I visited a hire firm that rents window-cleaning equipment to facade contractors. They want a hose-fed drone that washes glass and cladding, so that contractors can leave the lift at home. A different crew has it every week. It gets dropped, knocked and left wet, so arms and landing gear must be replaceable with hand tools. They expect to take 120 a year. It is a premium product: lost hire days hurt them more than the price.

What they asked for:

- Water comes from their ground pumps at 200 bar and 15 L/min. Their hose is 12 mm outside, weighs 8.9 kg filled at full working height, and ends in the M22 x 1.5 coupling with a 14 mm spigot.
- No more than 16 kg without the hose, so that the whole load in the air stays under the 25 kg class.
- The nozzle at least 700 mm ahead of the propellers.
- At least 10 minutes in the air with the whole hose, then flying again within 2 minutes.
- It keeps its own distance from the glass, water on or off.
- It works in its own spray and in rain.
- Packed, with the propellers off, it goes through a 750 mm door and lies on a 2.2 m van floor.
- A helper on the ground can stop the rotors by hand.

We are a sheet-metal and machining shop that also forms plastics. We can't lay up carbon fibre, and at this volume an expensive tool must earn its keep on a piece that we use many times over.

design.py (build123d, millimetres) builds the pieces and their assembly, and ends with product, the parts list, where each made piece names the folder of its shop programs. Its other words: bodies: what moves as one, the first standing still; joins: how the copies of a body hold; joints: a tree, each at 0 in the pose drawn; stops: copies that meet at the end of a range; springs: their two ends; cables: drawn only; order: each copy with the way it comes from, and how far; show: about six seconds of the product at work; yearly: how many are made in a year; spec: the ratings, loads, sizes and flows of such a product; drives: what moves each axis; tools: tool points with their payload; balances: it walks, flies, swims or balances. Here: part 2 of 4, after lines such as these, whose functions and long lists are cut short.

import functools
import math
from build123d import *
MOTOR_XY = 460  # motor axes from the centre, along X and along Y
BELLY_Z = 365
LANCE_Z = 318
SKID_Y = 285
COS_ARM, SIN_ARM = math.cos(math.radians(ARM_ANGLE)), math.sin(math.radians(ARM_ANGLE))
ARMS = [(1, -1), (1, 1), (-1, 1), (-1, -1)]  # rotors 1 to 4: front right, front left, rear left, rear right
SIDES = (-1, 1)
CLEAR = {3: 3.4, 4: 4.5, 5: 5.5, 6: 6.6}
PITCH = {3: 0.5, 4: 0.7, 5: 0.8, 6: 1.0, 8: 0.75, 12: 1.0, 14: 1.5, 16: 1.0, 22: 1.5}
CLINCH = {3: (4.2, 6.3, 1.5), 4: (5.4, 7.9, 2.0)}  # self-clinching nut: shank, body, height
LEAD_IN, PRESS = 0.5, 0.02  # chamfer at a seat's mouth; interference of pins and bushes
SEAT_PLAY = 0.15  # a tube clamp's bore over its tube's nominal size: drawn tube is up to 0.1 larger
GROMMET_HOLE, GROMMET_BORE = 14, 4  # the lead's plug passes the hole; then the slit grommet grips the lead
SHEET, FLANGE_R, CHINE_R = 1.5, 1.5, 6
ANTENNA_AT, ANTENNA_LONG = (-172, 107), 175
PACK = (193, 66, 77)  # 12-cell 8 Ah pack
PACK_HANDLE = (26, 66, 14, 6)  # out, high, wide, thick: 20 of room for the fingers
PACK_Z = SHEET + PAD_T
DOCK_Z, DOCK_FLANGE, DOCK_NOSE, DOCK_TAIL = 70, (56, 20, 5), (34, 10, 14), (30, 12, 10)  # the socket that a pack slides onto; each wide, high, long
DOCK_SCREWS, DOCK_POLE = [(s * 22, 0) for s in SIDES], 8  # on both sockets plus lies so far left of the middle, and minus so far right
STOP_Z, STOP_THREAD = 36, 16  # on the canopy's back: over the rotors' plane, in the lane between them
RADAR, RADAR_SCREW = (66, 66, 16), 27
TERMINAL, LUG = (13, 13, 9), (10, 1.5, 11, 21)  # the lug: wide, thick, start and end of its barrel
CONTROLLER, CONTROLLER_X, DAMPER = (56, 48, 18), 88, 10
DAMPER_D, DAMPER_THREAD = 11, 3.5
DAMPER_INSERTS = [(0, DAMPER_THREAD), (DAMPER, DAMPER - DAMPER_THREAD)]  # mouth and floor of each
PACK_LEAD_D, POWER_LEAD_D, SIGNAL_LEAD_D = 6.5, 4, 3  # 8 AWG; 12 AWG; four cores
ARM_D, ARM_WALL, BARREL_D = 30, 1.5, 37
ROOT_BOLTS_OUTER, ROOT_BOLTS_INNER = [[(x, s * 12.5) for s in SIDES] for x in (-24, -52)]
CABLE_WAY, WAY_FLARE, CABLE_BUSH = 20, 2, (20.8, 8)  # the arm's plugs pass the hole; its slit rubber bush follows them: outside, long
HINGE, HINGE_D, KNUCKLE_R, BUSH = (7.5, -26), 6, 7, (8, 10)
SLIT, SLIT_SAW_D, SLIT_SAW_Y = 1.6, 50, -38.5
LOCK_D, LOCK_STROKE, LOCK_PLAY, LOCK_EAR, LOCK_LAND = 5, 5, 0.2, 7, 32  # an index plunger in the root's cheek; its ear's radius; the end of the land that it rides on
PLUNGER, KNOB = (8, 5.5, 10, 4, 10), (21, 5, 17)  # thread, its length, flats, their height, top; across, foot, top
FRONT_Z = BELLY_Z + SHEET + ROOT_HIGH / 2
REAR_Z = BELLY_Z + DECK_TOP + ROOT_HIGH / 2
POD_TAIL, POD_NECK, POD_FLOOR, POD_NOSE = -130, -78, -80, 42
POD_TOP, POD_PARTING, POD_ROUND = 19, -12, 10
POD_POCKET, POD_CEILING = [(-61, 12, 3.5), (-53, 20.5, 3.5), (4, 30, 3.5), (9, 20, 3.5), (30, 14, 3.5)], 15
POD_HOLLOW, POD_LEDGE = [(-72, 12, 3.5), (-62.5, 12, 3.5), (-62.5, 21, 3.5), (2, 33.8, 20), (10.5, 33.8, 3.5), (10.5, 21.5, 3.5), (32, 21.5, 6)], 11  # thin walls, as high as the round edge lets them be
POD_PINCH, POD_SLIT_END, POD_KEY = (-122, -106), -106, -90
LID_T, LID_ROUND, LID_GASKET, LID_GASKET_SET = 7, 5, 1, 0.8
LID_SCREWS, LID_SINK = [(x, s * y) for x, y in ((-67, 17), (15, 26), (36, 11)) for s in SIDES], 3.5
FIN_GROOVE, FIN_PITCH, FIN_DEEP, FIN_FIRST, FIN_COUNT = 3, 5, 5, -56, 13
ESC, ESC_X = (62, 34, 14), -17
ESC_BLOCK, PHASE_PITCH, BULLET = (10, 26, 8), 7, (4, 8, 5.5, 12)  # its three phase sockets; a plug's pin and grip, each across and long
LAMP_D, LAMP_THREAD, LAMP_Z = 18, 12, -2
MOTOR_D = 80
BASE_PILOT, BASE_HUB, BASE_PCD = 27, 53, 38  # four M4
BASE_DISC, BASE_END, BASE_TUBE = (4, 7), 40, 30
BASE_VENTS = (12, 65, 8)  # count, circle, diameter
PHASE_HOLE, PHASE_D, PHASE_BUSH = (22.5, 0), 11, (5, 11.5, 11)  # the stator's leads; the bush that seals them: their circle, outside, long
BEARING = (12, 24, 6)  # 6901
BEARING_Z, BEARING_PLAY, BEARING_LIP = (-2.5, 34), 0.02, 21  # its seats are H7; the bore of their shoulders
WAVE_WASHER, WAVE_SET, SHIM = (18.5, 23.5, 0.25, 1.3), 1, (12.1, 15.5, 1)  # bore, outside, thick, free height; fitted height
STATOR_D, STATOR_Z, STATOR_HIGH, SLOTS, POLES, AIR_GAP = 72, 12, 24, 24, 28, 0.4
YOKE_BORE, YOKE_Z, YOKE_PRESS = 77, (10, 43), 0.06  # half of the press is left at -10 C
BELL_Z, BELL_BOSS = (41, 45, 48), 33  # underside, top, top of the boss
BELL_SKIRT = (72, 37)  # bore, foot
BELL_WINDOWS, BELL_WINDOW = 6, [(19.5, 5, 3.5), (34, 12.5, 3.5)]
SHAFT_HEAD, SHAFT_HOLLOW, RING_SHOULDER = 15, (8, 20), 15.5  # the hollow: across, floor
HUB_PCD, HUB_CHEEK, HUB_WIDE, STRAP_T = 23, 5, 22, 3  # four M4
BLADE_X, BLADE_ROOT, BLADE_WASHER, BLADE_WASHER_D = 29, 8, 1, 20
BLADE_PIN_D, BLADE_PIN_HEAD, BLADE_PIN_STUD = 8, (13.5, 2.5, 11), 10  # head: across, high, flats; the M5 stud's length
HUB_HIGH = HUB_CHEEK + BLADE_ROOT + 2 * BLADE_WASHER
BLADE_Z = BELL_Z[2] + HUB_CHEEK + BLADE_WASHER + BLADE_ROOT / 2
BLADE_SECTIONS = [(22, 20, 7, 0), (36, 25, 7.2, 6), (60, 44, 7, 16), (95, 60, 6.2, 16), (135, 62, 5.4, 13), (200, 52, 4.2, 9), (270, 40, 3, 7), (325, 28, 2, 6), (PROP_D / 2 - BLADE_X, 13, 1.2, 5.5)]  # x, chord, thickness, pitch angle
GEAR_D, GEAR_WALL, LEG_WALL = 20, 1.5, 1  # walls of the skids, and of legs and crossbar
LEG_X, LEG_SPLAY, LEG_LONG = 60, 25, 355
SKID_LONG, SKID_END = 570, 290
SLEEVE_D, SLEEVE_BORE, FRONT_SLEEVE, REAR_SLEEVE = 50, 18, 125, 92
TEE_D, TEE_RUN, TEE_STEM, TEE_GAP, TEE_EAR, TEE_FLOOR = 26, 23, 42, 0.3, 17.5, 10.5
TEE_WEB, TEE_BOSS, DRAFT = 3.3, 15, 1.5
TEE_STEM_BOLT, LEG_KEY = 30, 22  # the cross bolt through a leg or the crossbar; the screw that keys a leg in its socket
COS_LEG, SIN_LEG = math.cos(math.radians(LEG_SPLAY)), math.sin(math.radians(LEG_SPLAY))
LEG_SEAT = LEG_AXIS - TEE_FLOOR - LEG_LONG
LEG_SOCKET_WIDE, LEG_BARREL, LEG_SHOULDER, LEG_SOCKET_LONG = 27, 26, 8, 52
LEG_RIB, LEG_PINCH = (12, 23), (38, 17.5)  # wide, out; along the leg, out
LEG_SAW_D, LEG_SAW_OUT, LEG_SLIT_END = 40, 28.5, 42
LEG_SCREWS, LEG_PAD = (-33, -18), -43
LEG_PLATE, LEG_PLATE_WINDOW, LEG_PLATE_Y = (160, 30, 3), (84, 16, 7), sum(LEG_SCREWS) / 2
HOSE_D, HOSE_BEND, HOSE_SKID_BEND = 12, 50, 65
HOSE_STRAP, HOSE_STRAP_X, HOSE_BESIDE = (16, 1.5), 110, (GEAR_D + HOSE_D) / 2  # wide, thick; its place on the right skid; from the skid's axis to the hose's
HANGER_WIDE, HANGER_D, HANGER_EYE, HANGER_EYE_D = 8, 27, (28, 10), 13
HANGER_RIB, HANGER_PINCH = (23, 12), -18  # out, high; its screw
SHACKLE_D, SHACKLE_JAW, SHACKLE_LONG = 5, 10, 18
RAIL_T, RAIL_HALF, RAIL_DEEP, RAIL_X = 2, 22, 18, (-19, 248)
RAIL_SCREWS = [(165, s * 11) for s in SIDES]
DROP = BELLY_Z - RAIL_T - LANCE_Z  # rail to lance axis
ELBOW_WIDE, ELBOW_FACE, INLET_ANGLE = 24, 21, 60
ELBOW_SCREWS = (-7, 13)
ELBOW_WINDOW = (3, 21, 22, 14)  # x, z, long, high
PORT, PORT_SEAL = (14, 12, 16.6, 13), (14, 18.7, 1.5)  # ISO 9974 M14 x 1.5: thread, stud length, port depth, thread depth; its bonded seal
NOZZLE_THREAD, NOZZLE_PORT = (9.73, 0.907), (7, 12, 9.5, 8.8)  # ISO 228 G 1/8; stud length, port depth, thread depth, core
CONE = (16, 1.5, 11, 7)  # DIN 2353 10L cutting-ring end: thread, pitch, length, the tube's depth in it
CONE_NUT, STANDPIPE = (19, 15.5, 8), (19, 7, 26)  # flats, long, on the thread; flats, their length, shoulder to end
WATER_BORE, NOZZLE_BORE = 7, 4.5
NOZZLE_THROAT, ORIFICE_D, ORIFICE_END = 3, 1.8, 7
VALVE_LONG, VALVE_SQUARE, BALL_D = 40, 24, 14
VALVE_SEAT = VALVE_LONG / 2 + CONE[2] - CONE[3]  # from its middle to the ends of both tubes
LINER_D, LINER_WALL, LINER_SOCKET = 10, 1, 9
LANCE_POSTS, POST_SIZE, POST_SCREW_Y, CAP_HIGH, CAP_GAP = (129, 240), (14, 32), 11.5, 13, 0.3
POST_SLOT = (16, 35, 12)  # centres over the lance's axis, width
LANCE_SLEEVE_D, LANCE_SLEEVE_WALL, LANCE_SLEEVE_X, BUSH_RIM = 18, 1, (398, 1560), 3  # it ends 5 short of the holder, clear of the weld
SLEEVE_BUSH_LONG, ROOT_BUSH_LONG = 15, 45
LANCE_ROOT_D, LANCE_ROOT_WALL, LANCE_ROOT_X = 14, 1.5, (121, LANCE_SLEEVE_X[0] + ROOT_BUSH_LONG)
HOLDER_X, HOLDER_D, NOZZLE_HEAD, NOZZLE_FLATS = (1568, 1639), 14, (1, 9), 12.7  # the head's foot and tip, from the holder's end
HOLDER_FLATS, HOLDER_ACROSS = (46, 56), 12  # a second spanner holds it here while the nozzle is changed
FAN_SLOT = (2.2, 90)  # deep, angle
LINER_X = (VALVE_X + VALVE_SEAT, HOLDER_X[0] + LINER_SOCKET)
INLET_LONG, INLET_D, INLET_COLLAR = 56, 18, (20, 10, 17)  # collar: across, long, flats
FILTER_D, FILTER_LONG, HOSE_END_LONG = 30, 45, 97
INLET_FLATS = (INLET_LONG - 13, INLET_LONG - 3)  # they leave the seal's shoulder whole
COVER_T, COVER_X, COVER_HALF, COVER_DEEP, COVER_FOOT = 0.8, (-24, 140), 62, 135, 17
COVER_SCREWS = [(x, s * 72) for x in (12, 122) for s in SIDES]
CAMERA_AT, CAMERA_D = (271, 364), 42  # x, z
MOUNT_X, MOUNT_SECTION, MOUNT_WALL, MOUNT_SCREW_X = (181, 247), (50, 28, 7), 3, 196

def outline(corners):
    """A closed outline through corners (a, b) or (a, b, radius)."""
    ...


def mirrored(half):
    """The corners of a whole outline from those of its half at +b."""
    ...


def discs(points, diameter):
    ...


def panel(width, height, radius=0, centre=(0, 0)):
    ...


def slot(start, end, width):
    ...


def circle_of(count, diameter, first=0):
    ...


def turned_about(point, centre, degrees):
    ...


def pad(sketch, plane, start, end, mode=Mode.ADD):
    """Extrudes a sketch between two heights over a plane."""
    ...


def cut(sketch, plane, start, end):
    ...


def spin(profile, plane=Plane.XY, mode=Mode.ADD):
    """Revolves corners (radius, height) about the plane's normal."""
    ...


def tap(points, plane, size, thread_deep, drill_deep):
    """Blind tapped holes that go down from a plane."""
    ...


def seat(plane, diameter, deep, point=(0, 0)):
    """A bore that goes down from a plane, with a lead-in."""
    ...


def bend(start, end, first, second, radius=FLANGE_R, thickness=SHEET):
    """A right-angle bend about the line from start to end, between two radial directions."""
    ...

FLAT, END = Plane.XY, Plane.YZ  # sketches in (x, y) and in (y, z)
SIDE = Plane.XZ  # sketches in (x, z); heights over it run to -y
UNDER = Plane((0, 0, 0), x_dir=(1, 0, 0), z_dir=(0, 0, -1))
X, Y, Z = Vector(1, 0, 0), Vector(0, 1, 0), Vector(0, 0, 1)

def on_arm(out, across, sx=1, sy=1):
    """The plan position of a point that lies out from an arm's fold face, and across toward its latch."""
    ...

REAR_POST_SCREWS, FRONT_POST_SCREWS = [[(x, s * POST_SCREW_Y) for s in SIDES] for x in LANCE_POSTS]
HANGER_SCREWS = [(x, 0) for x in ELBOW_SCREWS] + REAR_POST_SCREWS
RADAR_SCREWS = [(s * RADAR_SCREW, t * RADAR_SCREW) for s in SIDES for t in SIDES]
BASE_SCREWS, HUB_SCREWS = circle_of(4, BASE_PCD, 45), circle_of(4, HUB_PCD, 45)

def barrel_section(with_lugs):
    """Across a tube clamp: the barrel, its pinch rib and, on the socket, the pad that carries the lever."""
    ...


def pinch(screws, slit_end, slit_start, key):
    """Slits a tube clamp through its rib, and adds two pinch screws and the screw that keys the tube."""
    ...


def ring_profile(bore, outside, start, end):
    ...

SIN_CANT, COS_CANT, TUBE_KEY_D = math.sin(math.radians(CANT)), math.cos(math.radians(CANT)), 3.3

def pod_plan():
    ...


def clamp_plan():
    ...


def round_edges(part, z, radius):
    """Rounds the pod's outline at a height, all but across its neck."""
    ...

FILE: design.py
def make_motor_pod():
    """Clamps the arm's end, houses the speed controller, and carries the motor and the lamp; a lip in its pilot holds the lower bearing in."""
    with BuildPart() as clamp:
        pad(barrel_section(False), END, POD_TAIL, POD_NECK)
        pad(clamp_plan(), FLAT, -POD_TOP, POD_TOP, Mode.INTERSECT)
    with BuildPart() as pod:
        pad(pod_plan(), FLAT, POD_PARTING, POD_TOP)
        round_edges(pod, POD_TOP, POD_ROUND)
        add(clamp.part)
        cut(outline(mirrored(POD_HOLLOW)), FLAT, POD_PARTING, POD_LEDGE)
        cut(outline(mirrored(POD_POCKET)), FLAT, POD_LEDGE, POD_CEILING)
        seat(Plane((POD_TAIL, 0, 0), z_dir=-X), ARM_D + SEAT_PLAY, POD_FLOOR - POD_TAIL)
        cut(discs([(0, 0)], CABLE_WAY), END, POD_FLOOR, POD_HOLLOW[0][0] + 4)
        pinch(POD_PINCH, POD_SLIT_END, POD_TAIL - SLIT_SAW_D, POD_KEY)
        seat(FLAT.offset(POD_TOP), BASE_PILOT, -BEARING_Z[0])
        cut(discs([(0, 0)], BEARING_LIP), FLAT, POD_CEILING, POD_TOP)
        cut(discs(BASE_SCREWS, CLEAR[4]), FLAT, POD_CEILING, POD_TOP)
        cut(discs([PHASE_HOLE], PHASE_D), FLAT, POD_CEILING, POD_TOP)
        tap(LID_SCREWS, UNDER.offset(-POD_PARTING), 3, 9, 11)
        cut(discs([(0, LAMP_Z)], LAMP_THREAD), END, POD_HOLLOW[-1][0] - 2, POD_NOSE)
    return pod.part


FIN_X = [FIN_FIRST + k * FIN_PITCH for k in range(FIN_COUNT)]


def make_pod_lid():
    """The speed controller's heat sink; its finned side is +z."""
    with BuildPart() as lid:
        pad(pod_plan(), FLAT, 0, LID_T)
        round_edges(lid, LID_T, LID_ROUND)
        for x in FIN_X:
            cut(panel(FIN_GROOVE, 100, 0, (x, 0)), FLAT, LID_T - FIN_DEEP, LID_T)
        cut(discs(LID_SCREWS, CLEAR[3]), FLAT, 0, LID_T)
        cut(discs(LID_SCREWS, 6.5), FLAT, LID_T - LID_SINK, LID_T)
    return lid.part


def make_pod_gasket():
    with BuildPart() as gasket:
        pad(pod_plan(), FLAT, 0, LID_GASKET)
        cut(outline(mirrored(POD_HOLLOW)), FLAT, 0, LID_GASKET)
        cut(discs(LID_SCREWS, CLEAR[3]), FLAT, 0, LID_GASKET)
    return gasket.part


# ================================================================ motor and propeller
def motor_base_profile():
    seat_r, between, low, high = (BEARING[1] + BEARING_PLAY) / 2, BEARING_LIP / 2, BEARING_Z[0] + BEARING[2], BEARING_Z[1] - WAVE_SET
    pilot, tube, foot, c = BASE_PILOT / 2 - 0.02, BASE_TUBE / 2 - 0.02, BEARING_Z[0] + 0.2, 0.3
    return [
        (seat_r + c, foot), (pilot - c, foot), (pilot, foot + c), (pilot, 0), (BASE_HUB / 2, 0), (MOTOR_D / 2 - 2, BASE_DISC[0]), (MOTOR_D / 2 - 1, BASE_DISC[0] + 1), (MOTOR_D / 2 - 1, BASE_DISC[1]),
        (tube + 1.3, BASE_DISC[1]), (tube + 1.3, STATOR_Z), (tube, STATOR_Z), (tube, BASE_END - LEAD_IN), (tube - LEAD_IN, BASE_END), (seat_r + c, BASE_END), (seat_r, BASE_END - c),
        (seat_r, high), (between, high), (between, low), (seat_r, low), (seat_r, foot + c),
    ]


def make_motor_base():
    """Carries the stator outside, and both bearings inside: the lower one is fixed, the upper floats on a wave washer."""
    count, circle, vent = BASE_VENTS
    with BuildPart() as base:
        spin(motor_base_profile())
        cut(discs(BASE_SCREWS, 4), FLAT, 0, BASE_DISC[1])
        cut(discs([PHASE_HOLE], PHASE_D), FLAT, 0, BASE_DISC[1])
        cut(discs(circle_of(count, circle, 15), vent), FLAT, 0, BASE_DISC[1])
    return base.part


def motor_bell_profile():
    (low, top, boss), bore, spigot, c = BELL_Z, BEARING[0] / 2, (YOKE_BORE + YOKE_PRESS) / 2, 0.3
    skirt, foot = BELL_SKIRT[0] / 2, BELL_SKIRT[1]
    return [
        (bore + c, low), (skirt, low), (skirt, foot), (spigot - c, foot), (spigot, foot + LEAD_IN), (spigot, YOKE_Z[1]), (MOTOR_D / 2, YOKE_Z[1]),
        (MOTOR_D / 2, top - 1), (MOTOR_D / 2 - 1, top), (BELL_BOSS / 2, top), (BELL_BOSS / 2, boss - c), (BELL_BOSS / 2 - c, boss), (bore + c, boss), (bore, boss - c), (bore, low + c),
    ]


def make_motor_bell():
    """Its skirt is pressed into the magnet ring with retaining compound; its spokes fan the winding. The rotor is balanced with putty inside the skirt."""
    with BuildPart() as bell:
        spin(motor_bell_profile())
        for k in range(BELL_WINDOWS):
            cut(Rot(0, 0, k * 360 / BELL_WINDOWS) * outline(mirrored(BELL_WINDOW)), FLAT, BASE_END, BELL_Z[2])
        cut(discs(HUB_SCREWS, 4), FLAT, BASE_END, BELL_Z[2])
    return bell.part


def motor_shaft_profile():
    """Bearing seats m5; 0.04 tight in the bell; its head centres the propeller hub."""
    r, tight, head, foot, top, core = BEARING[0] / 2 + 0.005, BEARING[0] / 2 + 0.02, SHAFT_HEAD / 2 - 0.02, BEARING_Z[0] + 0.3, BELL_Z[2], (5 - PITCH[5]) / 2
    hollow, floor = SHAFT_HOLLOW[0] / 2, SHAFT_HOLLOW[1]
    return [
        (0, foot + 15), (core, foot + 15), (core, foot + 11), (2.5, foot + 11), (2.5, foot), (r - LEAD_IN, foot), (r, foot + LEAD_IN), (r, BASE_END), (tight, BASE_END + 0.5),
        (tight, top), (head, top), (head, top + 3 - LEAD_IN), (head - LEAD_IN, top + 3), (hollow, top + 3), (hollow, floor), (0, floor),
    ]


def make_motor_shaft():
    with BuildPart() as shaft:
        spin(motor_shaft_profile())
    return shaft.part


def bearing_spacer_profile():
    return ring_profile(BEARING[0] + 0.2, RING_SHOULDER, BEARING_Z[0] + BEARING[2], BEARING_Z[1])


def make_bearing_spacer():
    with BuildPart() as spacer:
        spin(bearing_spacer_profile())
    return spacer.part


def retainer_profile():
    return ring_profile(CLEAR[5], RING_SHOULDER, BEARING_Z[0] - 2.5, BEARING_Z[0])


def make_shaft_retainer():
    with BuildPart() as retainer:
        spin(retainer_profile())
    return retainer.part


BLADE_BOLTS = [(s * BLADE_X, 0) for s in SIDES]


def hub_plan():
    with BuildSketch() as plan:
        add(slot(*BLADE_BOLTS, HUB_WIDE))
        Circle(BELL_BOSS / 2)
        fillet([v for v in plan.vertices() if abs(v.X) < BLADE_X - 1], 6)
    return plan.sketch


def make_propeller_hub():
    """The blades' lower cheek, with the boss that stops their swing."""
    with BuildPart() as hub:
        pad(hub_plan(), FLAT, 0, HUB_CHEEK)
        pad(discs([(0, 0)], BELL_BOSS), FLAT, HUB_CHEEK, HUB_HIGH)
        seat(UNDER, SHAFT_HEAD, HUB_HIGH)
        cut(discs(HUB_SCREWS, CLEAR[4]), FLAT, 0, HUB_HIGH)
        cut(discs(BLADE_BOLTS, BLADE_PIN_D), FLAT, 0, HUB_CHEEK)
    return hub.part


def blade_pin_profile():
    """Its shoulder ends inside the strap, so that the lock nut sets the blade's friction."""
    r, (head, high, _), top = BLADE_PIN_D / 2 - 0.02, BLADE_PIN_HEAD, HUB_HIGH + STRAP_T - 0.5
    relief, end = top + 2 * PITCH[5], top + BLADE_PIN_STUD
    return [(0, -high), (head / 2 - LEAD_IN, -high), (head / 2, LEAD_IN - high), (head / 2, 0), (r, 0), (r, top - LEAD_IN), (r - LEAD_IN, top), (1.9, top), (1.9, relief), (2.5, relief), (2.5, end - 0.6), (1.9, end), (0, end)]


def make_blade_pin():
    """Bears a blade's 2.5 kN of pull in double shear."""
    with BuildPart() as pin:
        spin(blade_pin_profile())
        flats(BLADE_PIN_HEAD[2], -BLADE_PIN_HEAD[1], 0)
    return pin.part


def make_hub_strap(pin_hole=BLADE_PIN_D):
    with BuildPart() as strap:
        pad(hub_plan(), FLAT, 0, STRAP_T)
        cut(discs(HUB_SCREWS, CLEAR[4]), FLAT, 0, STRAP_T)
        cut(discs(BLADE_BOLTS, pin_hole), FLAT, 0, STRAP_T)
    return strap.part


# ================================================================ landing gear
def on_leg(along, out):
    """(y, z) of a point that lies along a left leg from the belly, and out from its axis."""
    return (along * SIN_LEG + out * COS_LEG, -along * COS_LEG + out * SIN_LEG)


LEG_PLANE = Plane((0, 0, 0), x_dir=X, z_dir=(0, *on_leg(1, 0)))  # its y points inboard


def leg_socket_side():
    r, rib = LEG_SOCKET_WIDE / 2, -LEG_RIB[1]
    return outline([(LEG_PAD, 0), (r / COS_LEG, 0), on_leg(LEG_SOCKET_LONG, r), on_leg(LEG_SOCKET_LONG, rib), (*on_leg(LEG_SHOULDER + 6, rib), 6.5), (LEG_PAD, -15, 3)])


def leg_socket_section():
    with BuildSketch() as section:
        Circle(LEG_BARREL / 2)
        with Locations((0, 30)):
            Rectangle(LEG_RIB[0], 60)
        fillet([v for v in section.vertices() if 0 < v.Y < LEG_BARREL / 2], 5.5)
    return section.sketch


def make_leg_socket():
    along, out = LEG_PINCH
    screw, half = [on_leg(along, -out)], LEG_SOCKET_WIDE / 2
    with BuildPart() as socket:
        pad(leg_socket_section(), LEG_PLANE, LEG_SHOULDER, LEG_SOCKET_LONG)
        pad(panel(LEG_SOCKET_WIDE, 120), LEG_PLANE, -30, LEG_SHOULDER)
        pad(leg_socket_side(), END, -half, half, Mode.INTERSECT)
        seat(LEG_PLANE.offset(LEG_SOCKET_LONG), GEAR_D + SEAT_PLAY, LEG_SOCKET_LONG - LEG_SEAT)
        cut(discs([on_leg(LEG_KEY, 0)], 3), END, 0, half)
        cut(slot(on_leg(LEG_SLIT_END, -LEG_SAW_OUT), on_leg(LEG_SOCKET_LONG + LEG_SAW_D, -LEG_SAW_OUT), LEG_SAW_D), END, -SLIT / 2, SLIT / 2)
        cut(discs(screw, 4), END, -half, 0)
        cut(discs(screw, CLEAR[4]), END, 0, half)
        cut(discs(screw, 8), END, LEG_RIB[0] / 2, half)
        tap([(0, y) for y in LEG_SCREWS], FLAT, 5, 10, 12.5)
    return socket.part


def make_leg_plate():
    """Backs the floor over both leg sockets of a side."""
    with BuildPart() as plate:
        pad(panel(*LEG_PLATE[:2], 6), FLAT, 0, LEG_PLATE[2])
        cut(panel(*LEG_PLATE_WINDOW), FLAT, 0, LEG_PLATE[2])
        cut(discs([(s * LEG_X, y - LEG_PLATE_Y) for s in SIDES for y in LEG_SCREWS], CLEAR[5]), FLAT, 0, LEG_PLATE[2])
    return plate.part


CROSSBAR_LONG, BOLT_FROM_END = 2 * (SKID_Y - TEE_FLOOR), TEE_STEM_BOLT - TEE_FLOOR
LEG_CROSS_HOLES, CROSSBAR_HOLES = [(LEG_KEY - LEG_SEAT, X), (LEG_LONG - BOLT_FROM_END, Y)], [(BOLT_FROM_END, X), (CROSSBAR_LONG - BOLT_FROM_END, X)]  # z, direction


def make_strut(long, holes):
    with BuildPart() as strut:
        spin(ring_profile(GEAR_D - 2 * LEG_WALL, GEAR_D, 0, long))
        for z, direction in holes:
            cut(discs([(0, 0)], CLEAR[3]), Plane((0, 0, z), z_dir=direction), -GEAR_D, GEAR_D)
    return strut.part


def make_leg():
    return make_strut(LEG_LONG, LEG_CROSS_HOLES)


def make_crossbar():
    return make_strut(CROSSBAR_LONG, CROSSBAR_HOLES)


SKID_HOLES = [(-LEG_X, (0, COS_LEG, SIN_LEG)), (0, (0, 0, 1)), (LEG_X, (0, COS_LEG, SIN_LEG))]  # x, direction of the tees' cross bolts


def make_skid():
    with BuildPart() as skid:
        spin(ring_profile(GEAR_D - 2 * GEAR_WALL, GEAR_D, -SKID_LONG / 2, SKID_LONG / 2), END)
        for x, direction in SKID_HOLES:
            cut(discs([(0, 0)], CLEAR[3]), Plane((x, 0, 0), z_dir=direction), -GEAR_D, GEAR_D)
    return skid.part


def make_front_sleeve():
    with BuildPart() as sleeve:
        spin(ring_profile(SLEEVE_BORE, SLEEVE_D, 0, FRONT_SLEEVE))
    return sleeve.part


def make_rear_sleeve():
    with BuildPart() as sleeve:
        spin(ring_profile(SLEEVE_BORE, SLEEVE_D, 0, REAR_SLEEVE))
    return sleeve.part


TEE_EARS, TEE_BOLTS = [(s * TEE_EAR, TEE_EAR) for s in SIDES], [(0, 0), (0, TEE_STEM_BOLT)]


def tee_cores(past):
    """The room of the skid (along x) and of the leg (along y) in a tee."""
    with BuildPart() as cores:
        pad(discs([(0, 0)], GEAR_D), END, -TEE_RUN - past, TEE_RUN + past)
        pad(discs([(0, 0)], GEAR_D), SIDE, -TEE_STEM - past, 0)
    return cores.part


def make_tee_half():
    """Two halves clamp a leg or the crossbar to a skid, with a bolt through each tube."""
    r = TEE_D / 2
    with BuildPart() as tee:
        pad(discs([(0, 0)], TEE_D), END, -TEE_RUN, TEE_RUN)
        pad(discs([(0, 0)], TEE_D - 0.2), SIDE, -TEE_STEM, 0)
        web = outline([(-TEE_RUN + 0.5, 0), (TEE_RUN - 0.5, 0), (TEE_RUN - 0.5, TEE_EAR + 3, 5), (r - 2, TEE_STEM - 4), (2 - r, TEE_STEM - 4), (0.5 - TEE_RUN, TEE_EAR + 3, 5)])
        extrude(web, TEE_WEB, dir=Z, taper=DRAFT)
        for bolt in TEE_BOLTS:
            spin([(0, 0), (4.6, 0), (4.2, TEE_BOSS), (0, TEE_BOSS)], Plane((*bolt, 0)))
        extrude(FLAT.offset(TEE_GAP) * panel(2 * TEE_RUN - 0.2, 2 * TEE_STEM - 0.2), TEE_D, taper=DRAFT, mode=Mode.INTERSECT)
        add(tee_cores(1), mode=Mode.SUBTRACT)
        cut(discs(TEE_EARS + TEE_BOLTS, CLEAR[3]), FLAT, 0, TEE_D)
    return tee.part


def hanger_section():
    out, high = HANGER_RIB
    with BuildSketch() as section:
        Circle(HANGER_D / 2)
        add(slot((0, 0), HANGER_EYE, HANGER_EYE_D))
        add(panel(out, high, 1.5, (-out / 2, 0)))
        fillet([v for v in section.vertices() if abs(v.center().length - HANGER_D / 2) < 0.01], 3.2)
    return section.sketch


def make_hose_hanger():
    """A slit collar on the crossbar's middle, with its eye under the centre of mass. The hose hangs from its shackle by a lanyard, so that the four rotors share its weight."""
    half, rib, screw = HANGER_WIDE / 2, HANGER_RIB[1] / 2, [(HANGER_PINCH, 0)]
    with BuildPart() as hanger:
        pad(hanger_section(), FLAT, -half, half)
        cut(discs([(0, 0)], GEAR_D + SEAT_PLAY), FLAT, -half, half)
        cut(discs([HANGER_EYE], CLEAR[SHACKLE_D]), FLAT, -half, half)
        cut(panel(HANGER_D, SLIT, 0, (-HANGER_D / 2, 0)), FLAT, -half, half)
        cut(discs(screw, 4), SIDE, 0, HANGER_D)
        cut(discs(screw, CLEAR[4]), SIDE, -rib, 0)
        cut(discs(screw, 8), SIDE, -HANGER_D, -rib)
    return hanger.part


def hose_strap_section(wall):
    """Taut round the skid and the hose beside it, and grown by a wall."""
    lean, skid_r, hose_r = math.asin((GEAR_D - HOSE_D) / 2 / HOSE_BESIDE), GEAR_D / 2 + wall, HOSE_D / 2 + wall
    with BuildSketch() as section:
        Circle(skid_r)
        with Locations((HOSE_BESIDE, 0)):
            Circle(hose_r)
        add(outline(mirrored([(x + r * math.sin(lean), r * math.cos(lean)) for x, r in ((HOSE_BESIDE, hose_r), (0, skid_r))])))
    return section.sketch


def make_hose_strap():
    """Ties the hose's slack top length to the right skid, clear of the lanyard, and keeps its swing off the inlet."""
    wide, thick = HOSE_STRAP
    with BuildPart() as strap:
        pad(hose_strap_section(thick), FLAT, -wide / 2, wide / 2)
        cut(hose_strap_section(0), FLAT, -wide / 2, wide / 2)
    return strap.part


# ================================================================ water
def make_lance_rail():
    """A channel under the belly from which elbow and lance hang."""
    (rear, front), side, z = RAIL_X, RAIL_HALF - 2 * RAIL_T, -2 * RAIL_T
    with BuildPart() as rail:
        pad(outline(mirrored([(rear, side), (front, side)])), FLAT, -RAIL_T, 0)
        for s in SIDES:
            bend((rear, s * side, z), (front, s * side, z), Z, s * Y, RAIL_T, RAIL_T)
            pad(outline([(rear, z), (front, z), (front, -RAIL_DEEP, 5), (rear, -RAIL_DEEP, 5)]), SIDE, -s * (RAIL_HALF - RAIL_T), -s * RAIL_HALF)
        cut(discs(HANGER_SCREWS + FRONT_POST_SCREWS + RAIL_SCREWS + [(MOUNT_SCREW_X, 0)], CLEAR[4]), FLAT, -RAIL_T, 0)
    return rail.part


INLET_WAY = Vector(-math.cos(math.radians(INLET_ANGLE)), 0, -math.sin(math.radians(INLET_ANGLE)))
INLET_PLANE = Plane((0, 0, 0), x_dir=Y, z_dir=INLET_WAY)

def port_profile(port, face=0, way=1):
    """The wall of a tapped port, from its floor to its mouth; the seal lies on the face round it."""
    size, _, deep, thread = port
    core = (size - PITCH[size]) / 2
    return [(r, face - way * z) for r, z in ((core, deep), (core, thread), (size / 2, thread), (size / 2, 0))]


def stud_profile(port, face=0, way=1):
    """A threaded stud from its shoulder, which presses the seal, to its end."""
    size, long, _, _ = port
    pitch = PITCH[size]
    relief = size / 2 - 0.8 * pitch
    corners = [(relief, 0), (relief, 2 * pitch), (size / 2, 2 * pitch), (size / 2, long - 0.8 * pitch), (relief, long)]
    return [(r, face + way * z) for r, z in corners]


def elbow_side():
    across = Vector(-INLET_WAY.Z, 0, INLET_WAY.X) * (ELBOW_WIDE / 2)
    toe, heel = INLET_WAY * ELBOW_FACE + across, INLET_WAY * ELBOW_FACE - across
    back = ELBOW_SCREWS[0] - 7
    return outline([(ELBOW_FACE, DROP), (ELBOW_FACE, -ELBOW_WIDE / 2), (toe.X, toe.Z), (heel.X, heel.Z), (back, 0, 8), (back, DROP)])


def make_elbow():
    """Turns the water from the inlet pipe into the valve."""
    x, z, long, high = ELBOW_WINDOW
    with BuildPart() as elbow:
        pad(elbow_side(), SIDE, -ELBOW_WIDE / 2, ELBOW_WIDE / 2)
        cut(panel(long, high, 5.5, (x, z)), SIDE, -ELBOW_WIDE / 2, ELBOW_WIDE / 2)
        for plane in (END, INLET_PLANE):
            wall = port_profile(PORT, ELBOW_FACE)
            spin([(0, -2), (WATER_BORE / 2, -2), (WATER_BORE / 2, wall[0][1]), *wall, (0, ELBOW_FACE)], plane, Mode.SUBTRACT)
        tap([(a, 0) for a in ELBOW_SCREWS], FLAT.offset(DROP), 4, 11, 13.5)
    return elbow.part


def inlet_pipe_profile():
    collar, long, _ = INLET_COLLAR
    bore, stud = WATER_BORE / 2, PORT[1]
    body = [(INLET_D / 2, 0), (INLET_D / 2, INLET_LONG - long - 1), (collar / 2, INLET_LONG - long), (collar / 2, INLET_LONG)]
    return [(bore, -stud), *reversed(stud_profile(PORT, 0, -1)), *body, *stud_profile(PORT, INLET_LONG), (bore, INLET_LONG + stud)]


def flats(across, start, end):
    """Two spanner flats on a piece that is turned about z."""
    for s in SIDES:
        cut(panel(10, 40, 0, (s * (across / 2 + 5), 0)), FLAT, start, end)


def make_inlet_pipe():
    with BuildPart() as pipe:
        spin(inlet_pipe_profile())
        flats(INLET_COLLAR[2], *INLET_FLATS)
    return pipe.part


def make_lance_liner():
    with BuildPart() as liner:
        spin(ring_profile(LINER_D - 2 * LINER_WALL, LINER_D, 0, LINER_X[1] - LINER_X[0]))
    return liner.part


def make_lance_sleeve():
    with BuildPart() as sleeve:
        spin(ring_profile(LANCE_SLEEVE_D - 2 * LANCE_SLEEVE_WALL, LANCE_SLEEVE_D, 0, LANCE_SLEEVE_X[1] - LANCE_SLEEVE_X[0]))
    return sleeve.part


def make_lance_root():
    """Takes most of the lance's weight off the liner, and leads it into the clamps instead of the fittings."""
    with BuildPart() as root:
        spin(ring_profile(LANCE_ROOT_D - 2 * LANCE_ROOT_WALL, LANCE_ROOT_D, 0, LANCE_ROOT_X[1] - LANCE_ROOT_X[0]))
    return root.part


def bush_profile(tube, long):
    """Centres a tube in an end of the sleeve, with room for glue; the liner is left free to slide as it warms."""
    bore, spigot, rim = tube / 2 + 0.1, LANCE_SLEEVE_D / 2 - LANCE_SLEEVE_WALL - 0.1, LANCE_SLEEVE_D / 2
    return [(bore, -BUSH_RIM), (rim - 1.5, -BUSH_RIM), (rim, 1.5 - BUSH_RIM), (rim, 0), (spigot, 0), (spigot, long - LEAD_IN), (spigot - LEAD_IN, long), (bore, long)]


def make_sleeve_bush():
    with BuildPart() as bush:
        spin(bush_profile(LINER_D, SLEEVE_BUSH_LONG))
    return bush.part


def make_root_bush():
    with BuildPart() as bush:
        spin(bush_profile(LANCE_ROOT_D, ROOT_BUSH_LONG))
    return bush.part


def nozzle_holder_profile():
    """Welded on the bare liner; its mouth is tapped G 1/8."""
    long, bore, socket, r = HOLDER_X[1] - HOLDER_X[0], NOZZLE_BORE / 2, LINER_D / 2 + 0.05, HOLDER_D / 2
    major, (_, deep, thread, core) = NOZZLE_THREAD[0] / 2, NOZZLE_PORT
    port = [(major, long), (major, long - thread), (core / 2, long - thread), (core / 2, long - deep), (bore, long - deep)]
    return [(bore, LINER_SOCKET), (socket, LINER_SOCKET), (socket, 0), (r - LEAD_IN, 0), (r, LEAD_IN), (r, long - LEAD_IN), (r - LEAD_IN, long), *port]


def make_nozzle_holder():
    with BuildPart() as holder:
        spin(nozzle_holder_profile())
        flats(HOLDER_ACROSS, *HOLDER_FLATS)
    return holder.part


def saddle(corners):
    with BuildSketch() as sketch:
        add(outline(corners))
        Circle(LANCE_ROOT_D / 2, mode=Mode.SUBTRACT)
    return sketch.sketch


def post_section():
    half = POST_SIZE[1] / 2
    return saddle([(-half, CAP_GAP), (half, CAP_GAP), (half, DROP), (-half, DROP)])


def cap_section():
    half = POST_SIZE[1] / 2
    return saddle([(-half, -CAP_GAP), (-half, -CAP_HIGH, 0.8), (half, -CAP_HIGH, 0.8), (half, -CAP_GAP)])


def make_lance_post():
    long = POST_SIZE[0] / 2
    screws, (low, high, wide) = [(0, s * POST_SCREW_Y) for s in SIDES], POST_SLOT
    with BuildPart() as post:
        pad(post_section(), END, -long, long)
        cut(slot((0, low), (0, high), wide), END, -long, long)
        tap(screws, FLAT.offset(DROP), 4, 11, 13.5)
        tap(screws, UNDER.offset(-CAP_GAP), 4, 11, 13.5)
    return post.part


def make_lance_cap():
    long = POST_SIZE[0] / 2
    with BuildPart() as cap:
        pad(cap_section(), END, -long, long)
        cut(discs([(0, s * POST_SCREW_Y) for s in SIDES], CLEAR[4]), FLAT, -CAP_HIGH, 0)
    return cap.part


def make_valve_cover():
    """A folded box under the belly, whose ends lean on the edges of its sides; open slots let it drop clear of lance, rail and inlet pipe."""
    (rear, front), r = COVER_X, 3
    corner = r + COVER_T
    side, low, top, foot = COVER_HALF - corner, corner - COVER_DEEP, -corner, COVER_HALF + r
    a, b, lance = rear + corner, front - corner, LANCE_Z - BELLY_Z
    first, last = rear + COVER_T + 0.2, front - COVER_T - 0.2
    inlet = lance + rear * math.tan(math.radians(INLET_ANGLE))
    with BuildPart() as cover:
        pad(outline(mirrored([(a, side), (b, side)])), FLAT, -COVER_DEEP, COVER_T - COVER_DEEP)
        for s in SIDES:
            bend((a + 1, s * side, low), (b - 1, s * side, low), -Z, s * Y, r, COVER_T)
            wall = [(a + 1, low), (b - 1, low), (b - 1, low + 1), (last, low + 5), (last, top), (first, top), (first, low + 5), (a + 1, low + 1)]
            pad(outline(wall), SIDE, -s * (COVER_HALF - COVER_T), -s * COVER_HALF)
            bend((first, s * foot, top), (last, s * foot, top), -s * Y, Z, r, COVER_T)
            edge = s * (COVER_HALF + COVER_FOOT)
            pad(outline([(first, s * foot), (last, s * foot), (last, edge, 4), (first, edge, 4)]), FLAT, -COVER_T, 0)
        half = [(side - 1, low), (side - 1, low + 1), (COVER_HALF, low + 5), (COVER_HALF, -0.5)]
        for x, face, s in ((a, rear, -1), (b, front, 1)):
            bend((x, 1 - side, low), (x, side - 1, low), -Z, s * X, r, COVER_T)
            pad(outline(half + [(-y, z) for y, z in reversed(half)]), END, face, face - s * COVER_T)
        cut(panel(2 * RAIL_HALF + 2, 2 * RAIL_DEEP + 2, 2), END, b, front)
        cut(slot((0, 0), (0, lance), LANCE_ROOT_D + 4), END, b, front)
        cut(slot((0, inlet - 11), (0, 0), INLET_D + 4), END, rear, a)
        cut(discs(COVER_SCREWS, CLEAR[3]), FLAT, top, 0)
    return cover.part


def make_camera_mount():
    """A hood on the rail's nose, with two cheeks for the camera."""
    (rear, front), (wide, high, radius), wall = MOUNT_X, MOUNT_SECTION, MOUNT_WALL
    x, z = CAMERA_AT[0], CAMERA_AT[1] - BELLY_Z
    screws = FRONT_POST_SCREWS + [(MOUNT_SCREW_X, 0)]
    cheek = outline([(front - 2, radius), (front + 4, radius), (x - 3, z - 7, 6), (x + 8, z - 7, 6), (x + 8, z + 8, 8), (front + 4, high - radius), (front - 2, high - radius)])
    with BuildPart() as mount:
        pad(panel(wide, high, radius, (0, high / 2)), END, rear, front)
        cut(panel(wide - 2 * wall, high - 2 * wall, radius - wall, (0, high / 2)), END, rear, front)
        for s in SIDES:
            pad(cheek, SIDE, s * (wide / 2 - wall), s * wide / 2)
        cut(discs([(x, z)], CLEAR[3]), SIDE, -wide, wide)
        cut(discs(screws, CLEAR[4]), FLAT, 0, wall)
        cut(discs(screws, 8), FLAT, high / 2, high)
    return mount.part


def make_stator():
    back, slot_r = BASE_TUBE / 2 + 7, STATOR_D / 2 - 1.5
    with BuildSketch() as lamination:
        Circle(STATOR_D / 2)
        Circle(slot_r, mode=Mode.SUBTRACT)
        with PolarLocations(STATOR_D / 2, SLOTS, 180 / SLOTS):
            Rectangle(6, 2, mode=Mode.SUBTRACT)
        Circle(back)
        with PolarLocations((back + slot_r) / 2, SLOTS):
            Rectangle(slot_r - back + 1, 3)
        Circle(BASE_TUBE / 2, mode=Mode.SUBTRACT)
    with BuildSketch() as coils:
        with PolarLocations(0, SLOTS):
            Polygon(*mirrored([(back + 1, 2.7), (slot_r - 1, 4)]), align=None)
    with BuildPart() as stator:
        pad(lamination.sketch, FLAT, STATOR_Z, STATOR_Z + STATOR_HIGH)
        pad(coils.sketch, FLAT, STATOR_Z - 3, STATOR_Z + STATOR_HIGH + 3)
    return stator.part


def make_magnet_ring():
    with BuildSketch() as magnets:
        with PolarLocations(STATOR_D / 2 + AIR_GAP + 1.25, POLES):
            Rectangle(2.5, 6.8)
    with BuildPart() as ring:
        spin(ring_profile(YOKE_BORE, MOTOR_D, *YOKE_Z))
        pad(magnets.sketch, FLAT, STATOR_Z, STATOR_Z + STATOR_HIGH)
    return ring.part


def make_ring(bore, outside, high):
    """Bushes and washers."""
    with BuildPart() as ring:
        spin(ring_profile(bore, outside, 0, high))
    return ring.part


def make_bearing_ring(seat_d, land_d, balls_d):
    high, seat_r, land = BEARING[2], seat_d / 2, land_d / 2
    with BuildPart() as ring:
        spin([(seat_r, 0), (land, 0), (land, 1.5), (balls_d / 2, high / 2), (land, high - 1.5), (land, high), (seat_r, high)])
    return ring.part


def make_blade(hand):
    """Half of a folding propeller; hand 1 turns anticlockwise, seen from above."""
    sections = []
    for x, chord, thick, pitch in BLADE_SECTIONS:
        camber = 0.03 * chord * min(pitch / 6, 1)
        foil = [(chord / 2 * math.cos(t), thick / 2 * math.sin(t) * (1 + 0.45 * math.cos(t)) / 1.08 + camber * math.sin(t) ** 2) for t in (k * math.pi / 6 for k in range(12))]
        points = [turned_about(p, (0, 0), pitch) for p in foil]
        with BuildSketch(END.offset(x)) as section:
            with BuildLine():
                Spline([(hand * a, b) for a, b in points], periodic=True)
            make_face()
        sections.append(section.sketch)
    with BuildPart() as blade:
        loft(sections)
        pad(slot((0, 0), (18, 0), HUB_WIDE), FLAT, -BLADE_ROOT / 2, BLADE_ROOT / 2)
        cut(discs([(0, 0)], BLADE_PIN_D + 0.1), FLAT, -BLADE_ROOT, BLADE_ROOT)
    return blade.part


def make_case(size, radius, edge=1.0):
    """A cased unit that stands on z = 0."""
    with BuildPart() as case:
        pad(panel(*size[:2], radius), FLAT, 0, size[2])
        chamfer(case.edges().group_by(Axis.Z)[-1], edge)
    return case.part


def make_lugged_case(size, screws, fins=0):
    with BuildPart() as case:
        add(make_case(size, 4))
        for x, y in screws:
            pad(slot((x, 0), (x, y), 9), FLAT, 0, 3)
        cut(discs(screws, CLEAR[3]), FLAT, 0, 3)
        for k in range(fins):
            cut(panel(size[0], 2.5, 0, (0, (k - (fins - 1) / 2) * 5.5)), FLAT, size[2] - 3, size[2])
    return case.part


def make_pack():
    """Its handle stands at the rear, and its blade contacts lie in a mouth at the front."""
    (out, high, wide, thick), (across, tall, deep) = PACK_HANDLE, DOCK_NOSE
    rear, front, middle = -PACK[0] / 2, PACK[0] / 2, PACK[2] / 2
    with BuildPart() as pack:
        pad(panel(2 * out, high, 10, (rear, middle)), SIDE, -wide / 2, wide / 2)
        cut(panel(2 * (out - thick), high - 2 * thick, 4, (rear, middle)), SIDE, -wide / 2, wide / 2)
        add(make_case(PACK, 4, 3))
        cut(panel(across + 0.6, tall + 0.6, 2.3, (0, DOCK_Z - PACK_Z)), END, front - deep - 0.5, front)
    return pack.part


def make_dock():
    """Drawn about the back of its flange; its tapered nose leads the pack on."""
    with BuildPart() as dock:
        pad(panel(*DOCK_NOSE[:2], 2), FLAT, DOCK_FLANGE[2], DOCK_FLANGE[2] + DOCK_NOSE[2])
        chamfer(dock.edges().group_by(Axis.Z)[-1], 1.5)
        pad(panel(*DOCK_FLANGE[:2], 3), FLAT, 0, DOCK_FLANGE[2])
        pad(panel(*DOCK_TAIL[:2], 2), FLAT, -DOCK_TAIL[2], 0)
        cut(discs(DOCK_SCREWS, 3), FLAT, 0, DOCK_FLANGE[2])
    return dock.part


def make_terminal():
    with BuildPart() as terminal:
        add(make_case(TERMINAL, 0.5, 0.3))
        cut(discs([(0, 0)], 5), FLAT, 1, TERMINAL[2])
    return terminal.part


def make_lug():
    wide, thick, start, end = LUG
    with BuildPart() as lug:
        pad(slot((0, 0), (start - 3, 0), wide), FLAT, 0, thick)
        pad(discs([(0, PACK_LEAD_D / 2 + 0.2)], PACK_LEAD_D), END, start, end)
        cut(discs([(0, 0)], CLEAR[5]), FLAT, 0, thick)
    return lug.part


PHASE_SOCKETS = [(k * PHASE_PITCH, ESC[2] + ESC_BLOCK[2] / 2) for k in (-1, 0, 1)]  # y, z
PHASE_FACE = ESC_BLOCK[0] + 1 - ESC[0] / 2


def make_esc():
    with BuildPart() as esc:
        add(make_case(ESC, 3))
        pad(panel(*ESC_BLOCK[:2], 1, (PHASE_FACE - ESC_BLOCK[0] / 2, 0)), FLAT, ESC[2], ESC[2] + ESC_BLOCK[2])
        cut(discs(PHASE_SOCKETS, BULLET[0]), END, PHASE_FACE - BULLET[1] - 0.5, PHASE_FACE)
    return esc.part


def make_bullet():
    pin, deep, grip, long = BULLET
    with BuildPart() as bullet:
        spin([(0, -deep), (pin / 2 + 0.02, -deep, 1), (pin / 2 + 0.02, 0), (grip / 2, 0), (grip / 2, long), (0, long)])
    return bullet.part


def make_seal_bush(outside, long, leads):
    """Rubber with a hole for each lead (diameter, x, y); its seat squeezes it round them."""
    with BuildPart() as bush:
        pad(discs([(0, 0)], outside), FLAT, 0, long)
        for diameter, *centre in leads:
            cut(discs([tuple(centre)], diameter), FLAT, 0, long)
    return bush.part


def make_wave_washer():
    bore, outside, thick, high = WAVE_WASHER
    wave = [(k * outside / 4, (high - thick) * (k % 2 == 0)) for k in range(-2, 3)]
    with BuildPart() as washer:
        pad(outline(wave + [(x, z + thick) for x, z in reversed(wave)]), SIDE, -outside, outside)
        spin(ring_profile(bore, outside - 0.1, -1, high + 1), mode=Mode.INTERSECT)
    return washer.part


def make_plunger_body():
    size, long, across, high, top = PLUNGER
    bore = LOCK_D / 2 + 0.01
    with BuildPart() as body:
        pad(discs([(0, 0)], size), FLAT, -long, top)
        pad(hexagon(across), FLAT, 0, high)
        spin([(0, -long), (bore, -long), (bore, 1), (3.3, 1), (3.3, 3 + LOCK_STROKE), (bore, 3 + LOCK_STROKE), (bore, top), (0, top)], mode=Mode.SUBTRACT)
    return body.part


def make_plunger_pin():
    """The spring inside the plunger holds it out."""
    r, tip, roof, (across, foot, top) = LOCK_D / 2 - 0.01, -PLUNGER[1] - LOCK_STROKE, PLUNGER[4] + 0.5, KNOB
    with BuildPart() as pin:
        spin([
            (0, tip), (r - 0.7, tip), (r, tip + 0.7), (r, 1), (3.2, 1), (3.2, 3), (r, 3), (r, roof), (4.3, roof), (4.3, foot), (7, foot), (7, top - 6, 1.5),
            (across / 2, top - 4, 1), (across / 2, top, 2), (0, top),
        ])
    return pin.part


SHACKLE_OUT = SHACKLE_JAW / 2 + SHACKLE_D + 0.2


def make_shackle():
    """Its pin lies along z, and its bow hangs toward -y."""
    r = (SHACKLE_JAW + SHACKLE_D) / 2
    drop = SHACKLE_LONG + (SHACKLE_D - SHACKLE_JAW) / 2
    with BuildPart() as shackle:
        revolve(Plane.XZ.offset(drop) * discs([(0, r)], SHACKLE_D), Axis((0, -drop, 0), X), 180)
        pad(discs([(0, s * r) for s in SIDES], SHACKLE_D), SIDE, 0, drop)
        for s in SIDES:
            pad(discs([(0, 0)], 2 * SHACKLE_D), FLAT, s * (SHACKLE_JAW / 2 - 0.2), s * SHACKLE_OUT)
        cut(discs([(0, 0)], SHACKLE_D), FLAT, -SHACKLE_OUT, 0)
        cut(discs([(0, 0)], SHACKLE_D + 0.2), FLAT, 0, SHACKLE_OUT)
    return shackle.part


def make_shackle_pin():
    with BuildPart() as pin:
        spin([(0, -SHACKLE_OUT), (SHACKLE_D / 2, -SHACKLE_OUT), (SHACKLE_D / 2, SHACKLE_OUT), (4, SHACKLE_OUT), (4, SHACKLE_OUT + 2), (0, SHACKLE_OUT + 2)])
        pad(panel(9, 9, 3, (0, SHACKLE_OUT + 5.5)), SIDE, -1.5, 1.5)
    return pin.part


def make_damper():
    """Only rubber lies between its two blind inserts."""
    with BuildPart() as damper:
        pad(discs([(0, 0)], DAMPER_D), FLAT, 0, DAMPER)
        for mouth, floor in DAMPER_INSERTS:
            cut(discs([(0, 0)], 3), FLAT, mouth, floor)
    return damper.part


def make_radar():
    with BuildPart() as radar:
        add(make_case(RADAR, 8, 3))
        cut(discs(RADAR_SCREWS, 3), FLAT, 0, 9)
    return radar.part


def make_receiver():
    with BuildPart() as receiver:
        spin([(0, -8), (2, -8), (2, 0), (28, 0, 2), (31, 5, 3), (27, 16, 6), (0, 17)])
    return receiver.part


def make_camera():
    r, half = CAMERA_D / 2, MOUNT_SECTION[0] / 2 - MOUNT_WALL
    with BuildPart() as camera:
        spin([(0, -r), (r, -r, 12), (r, r - 4, 4), (r - 5, r - 4), (r - 6, r + 3, 1), (r - 10, r + 3), (r - 11, r), (0, r + 1.5)], END)
        pad(discs([(0, 0)], 14), SIDE, -half, half)
        for s in SIDES:
            cut(discs([(0, 0)], 3), SIDE, s * half, s * (half - 8))
    return camera.part


def make_arm_lamp():
    with BuildPart() as lamp:
        spin([(0, -9), (LAMP_THREAD / 2, -9), (LAMP_THREAD / 2, 0), (LAMP_D / 2, 0), (LAMP_D / 2, 8, 6), (0, 8)])
    return lamp.part


def make_antenna():
    with BuildPart() as antenna:
        spin([(0, 9), (3, 9), (3, 0), (5.5, 0), (5.5, -45), (3.2, -60), (2.6, -ANTENNA_LONG, 2), (0, -ANTENNA_LONG)])
    return antenna.part


def make_stop_button():
    with BuildPart() as button:
        spin([(0, -26), (7, -26), (7, -10), (STOP_THREAD / 2, -10), (STOP_THREAD / 2, 0), (9.5, 0), (9.5, 2), (6.5, 2), (6.5, 4), (9, 4), (9, 9, 3), (0, 10)])
    return button.part


def make_panel_nut():
    with BuildPart() as nut:
        pad(hexagon(19), FLAT, 0, 3)
        cut(discs([(0, 0)], STOP_THREAD), FLAT, 0, 3)
    return nut.part


def make_grommet():
    with BuildPart() as grommet:
        bore, neck, lip = GROMMET_BORE / 2, GROMMET_HOLE / 2, GROMMET_HOLE / 2 + 1.5
        spin([(bore, -1.5), (lip, -1.5, 0.7), (lip, 0), (neck, 0), (neck, SHEET), (lip, SHEET), (lip, SHEET + 1.5, 0.7), (bore, SHEET + 1.5)])
    return grommet.part


def make_skid_plug():
    with BuildPart() as plug:
        rib = GEAR_D / 2 - GEAR_WALL + 0.2
        spin([(0, 4), (GEAR_D / 2 - 0.4, 4, 2), (GEAR_D / 2 - 0.4, 0), (rib, 0), (rib, -11), (rib - 1, -12), (rib - 2, -12), (rib - 2, 0), (0, 0)])
    return plug.part


def plug_section(long, wide, key):
    """A plug's outline, with two corners cut off so that it goes in one way only."""
    a, b = wide / 2, long / 2
    return outline([(-a, -b), (a, -b), (a, b - key), (a - key, b), (key - a, b), (-a, b - key)])


XT60, XA = (15.6, 8.2, 2.2, 12, 7, 13), (12.5, 6.4, 0.9, 8, 6, 3)  # long, wide, key, socket's height, mouth's depth, plug's grip


def make_socket(kind):
    long, wide, key, high, mouth, _ = kind
    with BuildPart() as socket:
        pad(plug_section(long, wide, key), FLAT, 0, high)
        cut(plug_section(long - 1.6, wide - 1.6, key - 0.4), FLAT, high - mouth, high)
    return socket.part


def make_plug(kind):
    """Drawn about its socket's origin."""
    long, wide, key, high, mouth, grip = kind
    with BuildPart() as plug:
        pad(plug_section(long - 1.56, wide - 1.56, key - 0.4), FLAT, high - mouth, high)
        pad(plug_section(long, wide, key), FLAT, high, high + grip)
    return plug.part


VALVE_STEM, ACTUATOR = (6, 42), (44, 52, 50)


def make_valve_body():
    """With its geared actuator underneath; it is turned upright on its two tubes before their nuts are drawn tight."""
    half, bore, end = VALVE_LONG / 2, WATER_BORE / 2, VALVE_LONG / 2 + CONE[2]
    with BuildPart() as body:
        pad(panel(VALVE_SQUARE, VALVE_SQUARE, 4), END, -half, half)
        for s in SIDES:
            pad(discs([(0, 0)], CONE[0]), END, s * half, s * end)
            cut(discs([(0, 0)], LINER_D), END, s * VALVE_SEAT, s * end)
        pad(discs([(0, 0)], 20), UNDER, 0, 24)
        pad(panel(*ACTUATOR[:2], 7), UNDER, 22, 22 + ACTUATOR[2])
        cut(discs([(0, 0)], 2 * bore), END, -end, end)
        spin([(0, -BALL_D / 2), (BALL_D / 2, -BALL_D / 2, 3), (BALL_D / 2, BALL_D / 2, 3), (0, BALL_D / 2)], mode=Mode.SUBTRACT)
        cut(discs([(0, 0)], VALVE_STEM[0]), UNDER, 0, VALVE_STEM[1])
    return body.part


def make_valve_plug():
    r = BALL_D / 2 - 0.01
    with BuildPart() as plug:
        spin([(0, -r), (r, -r, 3), (r, r, 3), (0, r)])
        pad(discs([(0, 0)], VALVE_STEM[0] - 0.02), UNDER, 0, VALVE_STEM[1] - 0.1)
        cut(discs([(0, 0)], WATER_BORE), END, -BALL_D, BALL_D)
    return plug.part


def make_cone_nut():
    """With the cutting ring that bites into the tube; z = 0 is the valve's end."""
    across, long, on = CONE_NUT
    with BuildPart() as nut:
        pad(hexagon(across), FLAT, -on, long - on)
        cut(discs([(0, 0)], CONE[0]), FLAT, -on, 0)
        cut(discs([(0, 0)], LINER_D - 0.04), FLAT, 0, long - on)
    return nut.part


def make_standpipe():
    across, high, long = STANDPIPE
    with BuildPart() as stud:
        spin([(0, -PORT[1]), *reversed(stud_profile(PORT, 0, -1)), (LINER_D / 2, 0), (LINER_D / 2, long), (0, long)])
        pad(hexagon(across), FLAT, 0, high)
        cut(discs([(0, 0)], WATER_BORE), FLAT, -PORT[1], long)
    return stud.part


def make_nozzle():
    """Its slit is as large as a hole of 1.3: a fan of 15 L/min at 200 bar. The liner is turned in the valve's nut to set the fan."""
    (foot, tip), (deep, angle), bore, jet = NOZZLE_HEAD, FAN_SLOT, NOZZLE_BORE / 2, ORIFICE_D / 2
    half, rear = deep * math.tan(math.radians(angle / 2)), -NOZZLE_PORT[0]
    with BuildPart() as nozzle:
        pad(discs([(0, 0)], NOZZLE_THREAD[0]), FLAT, rear, foot)
        pad(hexagon(NOZZLE_FLATS), FLAT, foot, tip)
        spin([(0, rear), (bore, rear), (bore, NOZZLE_THROAT), (jet, NOZZLE_THROAT + 0.5), (jet, ORIFICE_END), (0, ORIFICE_END + 0.6 * jet)], mode=Mode.SUBTRACT)
        cut(outline([(0, tip - deep), (half, tip), (-half, tip)]), END, -HOLDER_D, HOLDER_D)
    return nozzle.part


def make_filter():
    """Its inlet is the usual M22 x 1.5 pressure-washer coupling with a 14 bore."""
    r, end = FILTER_D / 2, FILTER_LONG + 14
    with BuildPart() as strainer:
        spin([(WATER_BORE / 2, PORT[2]), *port_profile(PORT, 0, -1), (r - 3, 0), (r, 3), (r, FILTER_LONG - 2), (r - 2, FILTER_LONG), (11, FILTER_LONG), (11, end), (7, end), (7, 22), (WATER_BORE / 2, 22)])
    return strainer.part


def make_hose_end():
    """M22 x 1.5 hand nut, 14 spigot, ferrule and bend guard; z = 0 is the filter's shoulder."""
    with BuildPart() as end:
        spin([(3, 4), (7, 4), (7, 14), (11, 14), (11, 3), (16, 3), (18, 6), (18, 36), (14, 42), (11, 42), (11, 58), (8, HOSE_END_LONG), (3, HOSE_END_LONG)])
        cut(discs(circle_of(10, 41), 8), FLAT, 0, 42)
    return end.part


# ================================================================ standard fasteners
def hexagon(across_flats):
    with BuildSketch() as sketch:
        RegularPolygon(across_flats / 2, 6, major_radius=False)
    return sketch.sketch


def shank(size, long):
    return [(0, -long), (0.38 * size, -long), (size / 2, 0.12 * size - long), (size / 2, 0)]


@functools.cache
def make_cap_screw(size, long):
    """ISO 4762."""
    head, key = {3: (5.5, 2.5), 4: (7, 3), 5: (8.5, 4)}[size]
    with BuildPart() as screw:
        spin([*shank(size, long), (head / 2, 0), (head / 2, 0.9 * size), (head / 2 - 0.1 * size, size), (0, size)])
        cut(hexagon(key), FLAT, 0.45 * size, size)
    return screw.part


@functools.cache
def make_button_screw(size, long):
    """ISO 7380."""
    head, high, key = {3: (5.7, 1.65, 2), 4: (7.6, 2.2, 2.5), 5: (9.5, 2.75, 3)}[size]
    with BuildPart() as screw:
        spin([*shank(size, long), (head / 2, 0), (head / 2, 0.15 * high), (0.45 * head, 0.4 * high), (0.22 * head, high), (0, high)])
        cut(hexagon(key), FLAT, 0.3 * high, high)
    return screw.part


def make_thumb_screw():
    """DIN 464 M4 x 10."""
    with BuildPart() as screw:
        spin([*shank(4, 10), (4, 0), (4, 6), (8, 6, 0.5), (8, 9.5, 0.5), (0, 9.5)])
        cut(discs(circle_of(16, 17), 2), FLAT, 5, 10)
    return screw.part


@functools.cache
def make_nut(size):
    """ISO 10511 with a nylon insert; M6 is the thin nut ISO 4035."""
    flat, high, overall = {3: (5.5, 2.4, 4), 4: (7, 3.2, 5), 5: (8, 4.7, 6.2), 6: (10, 3, 3)}[size]
    with BuildPart() as nut:
        pad(hexagon(flat), FLAT, 0, high)
        spin([(0, 0), (0.47 * flat, 0), (0.47 * flat, high - 0.1), (0.4 * flat, overall), (0, overall)])
        cut(discs([(0, 0)], size), FLAT, 0, overall)
    return nut.part


@functools.cache
def make_clinch_nut(size):
    neck, body, high = CLINCH[size]
    with BuildPart() as nut:
        spin([(size / 2, -0.9), (neck / 2, -0.9), (neck / 2, 0), (body / 2, 0), (body / 2, high), (size / 2, high)])
    return nut.part


def make_e_clip():
    """DIN 6799 5."""
    with BuildPart() as clip:
        spin(ring_profile(5, 11, 0, 0.7))
        cut(outline(mirrored([(0, 2.05), (2, 2.05), (6, 3.5)])), FLAT, 0, 0.7)
    return clip.part


def make_dowel(diameter, long):
    """ISO 8734."""
    r, c = diameter / 2, diameter / 10
    with BuildPart() as dowel:
        spin([(0, 0), (r - c, 0), (r, c), (r, long - c), (r - c, long), (0, long)])
    return dowel.part


# ================================================================ places
def at(point, up=Z, along=None):
    return Location(Plane(point, x_dir=along, z_dir=up))


def on_body(points, z, up=Z):
    """Places at plan positions, z over the belly."""
    return [at((x, y, BELLY_Z + z), up) for x, y in points]


def on_sides(points, y, outward=1):
    """Places at (x, z) on both sides of the body."""
    return [at((x, s * y, BELLY_Z + z), s * outward * Y) for s in SIDES for x, z in points]


def within(frames, points, z, up=Z):
    """The same places in each of several frames."""
    return [frame * at((x, y, z), up) for frame in frames for x, y in points]


BODY = Pos(0, 0, BELLY_Z)
ARM_WAYS = [Vector(sx * COS_ARM, sy * SIN_ARM, 0) for sx, sy in ARMS]
ARM_ZS = [FRONT_Z if sx > 0 else REAR_Z for sx, _ in ARMS]
FOLDS = [at((*on_arm(0, 0, sx, sy), z), -sx * sy * Z, way) for (sx, sy), z, way in zip(ARMS, ARM_ZS, ARM_WAYS)]
HINGES = [at((*on_arm(*HINGE, sx, sy), z), Z, way) for (sx, sy), z, way in zip(ARMS, ARM_ZS, ARM_WAYS)]
THRUSTS = [Z * COS_CANT + Plane(fold).y_dir * SIN_CANT for fold in FOLDS]
PODS = [at((sx * MOTOR_XY, sy * MOTOR_XY, z), sx * up, way) for (sx, sy), z, up, way in zip(ARMS, ARM_ZS, THRUSTS, ARM_WAYS)]  # the rear motors hang under their arms
STAYS = [at((*on_arm(*p, sx, sy), BELLY_Z + SHEET), way.cross(Z), way) for (sx, sy), way in zip(ARMS[2:], ARM_WAYS[2:]) for p in ROOT_BOLTS_INNER]
LID_Z = POD_PARTING - LID_GASKET_SET
LIDS = [pod * at((0, 0, LID_Z), -Z, X) for pod in PODS]
ESCS = [pod * Pos(ESC_X, 0, LID_Z) for pod in PODS]
MOTORS = [pod * Pos(0, 0, POD_TOP) for pod in PODS]
ROTORS = [motor * Rot(0, 0, 90) for motor in MOTORS]
HUBS = [rotor * Pos(0, 0, BELL_Z[2]) for rotor in ROTORS]
BLADES = [[at((rotor * Pos(x, 0, BLADE_Z)).position, up, (rotor * Pos(x, 0, 0)).position - rotor.position) for x, _ in BLADE_BOLTS] for rotor, up in zip(ROTORS, THRUSTS)]
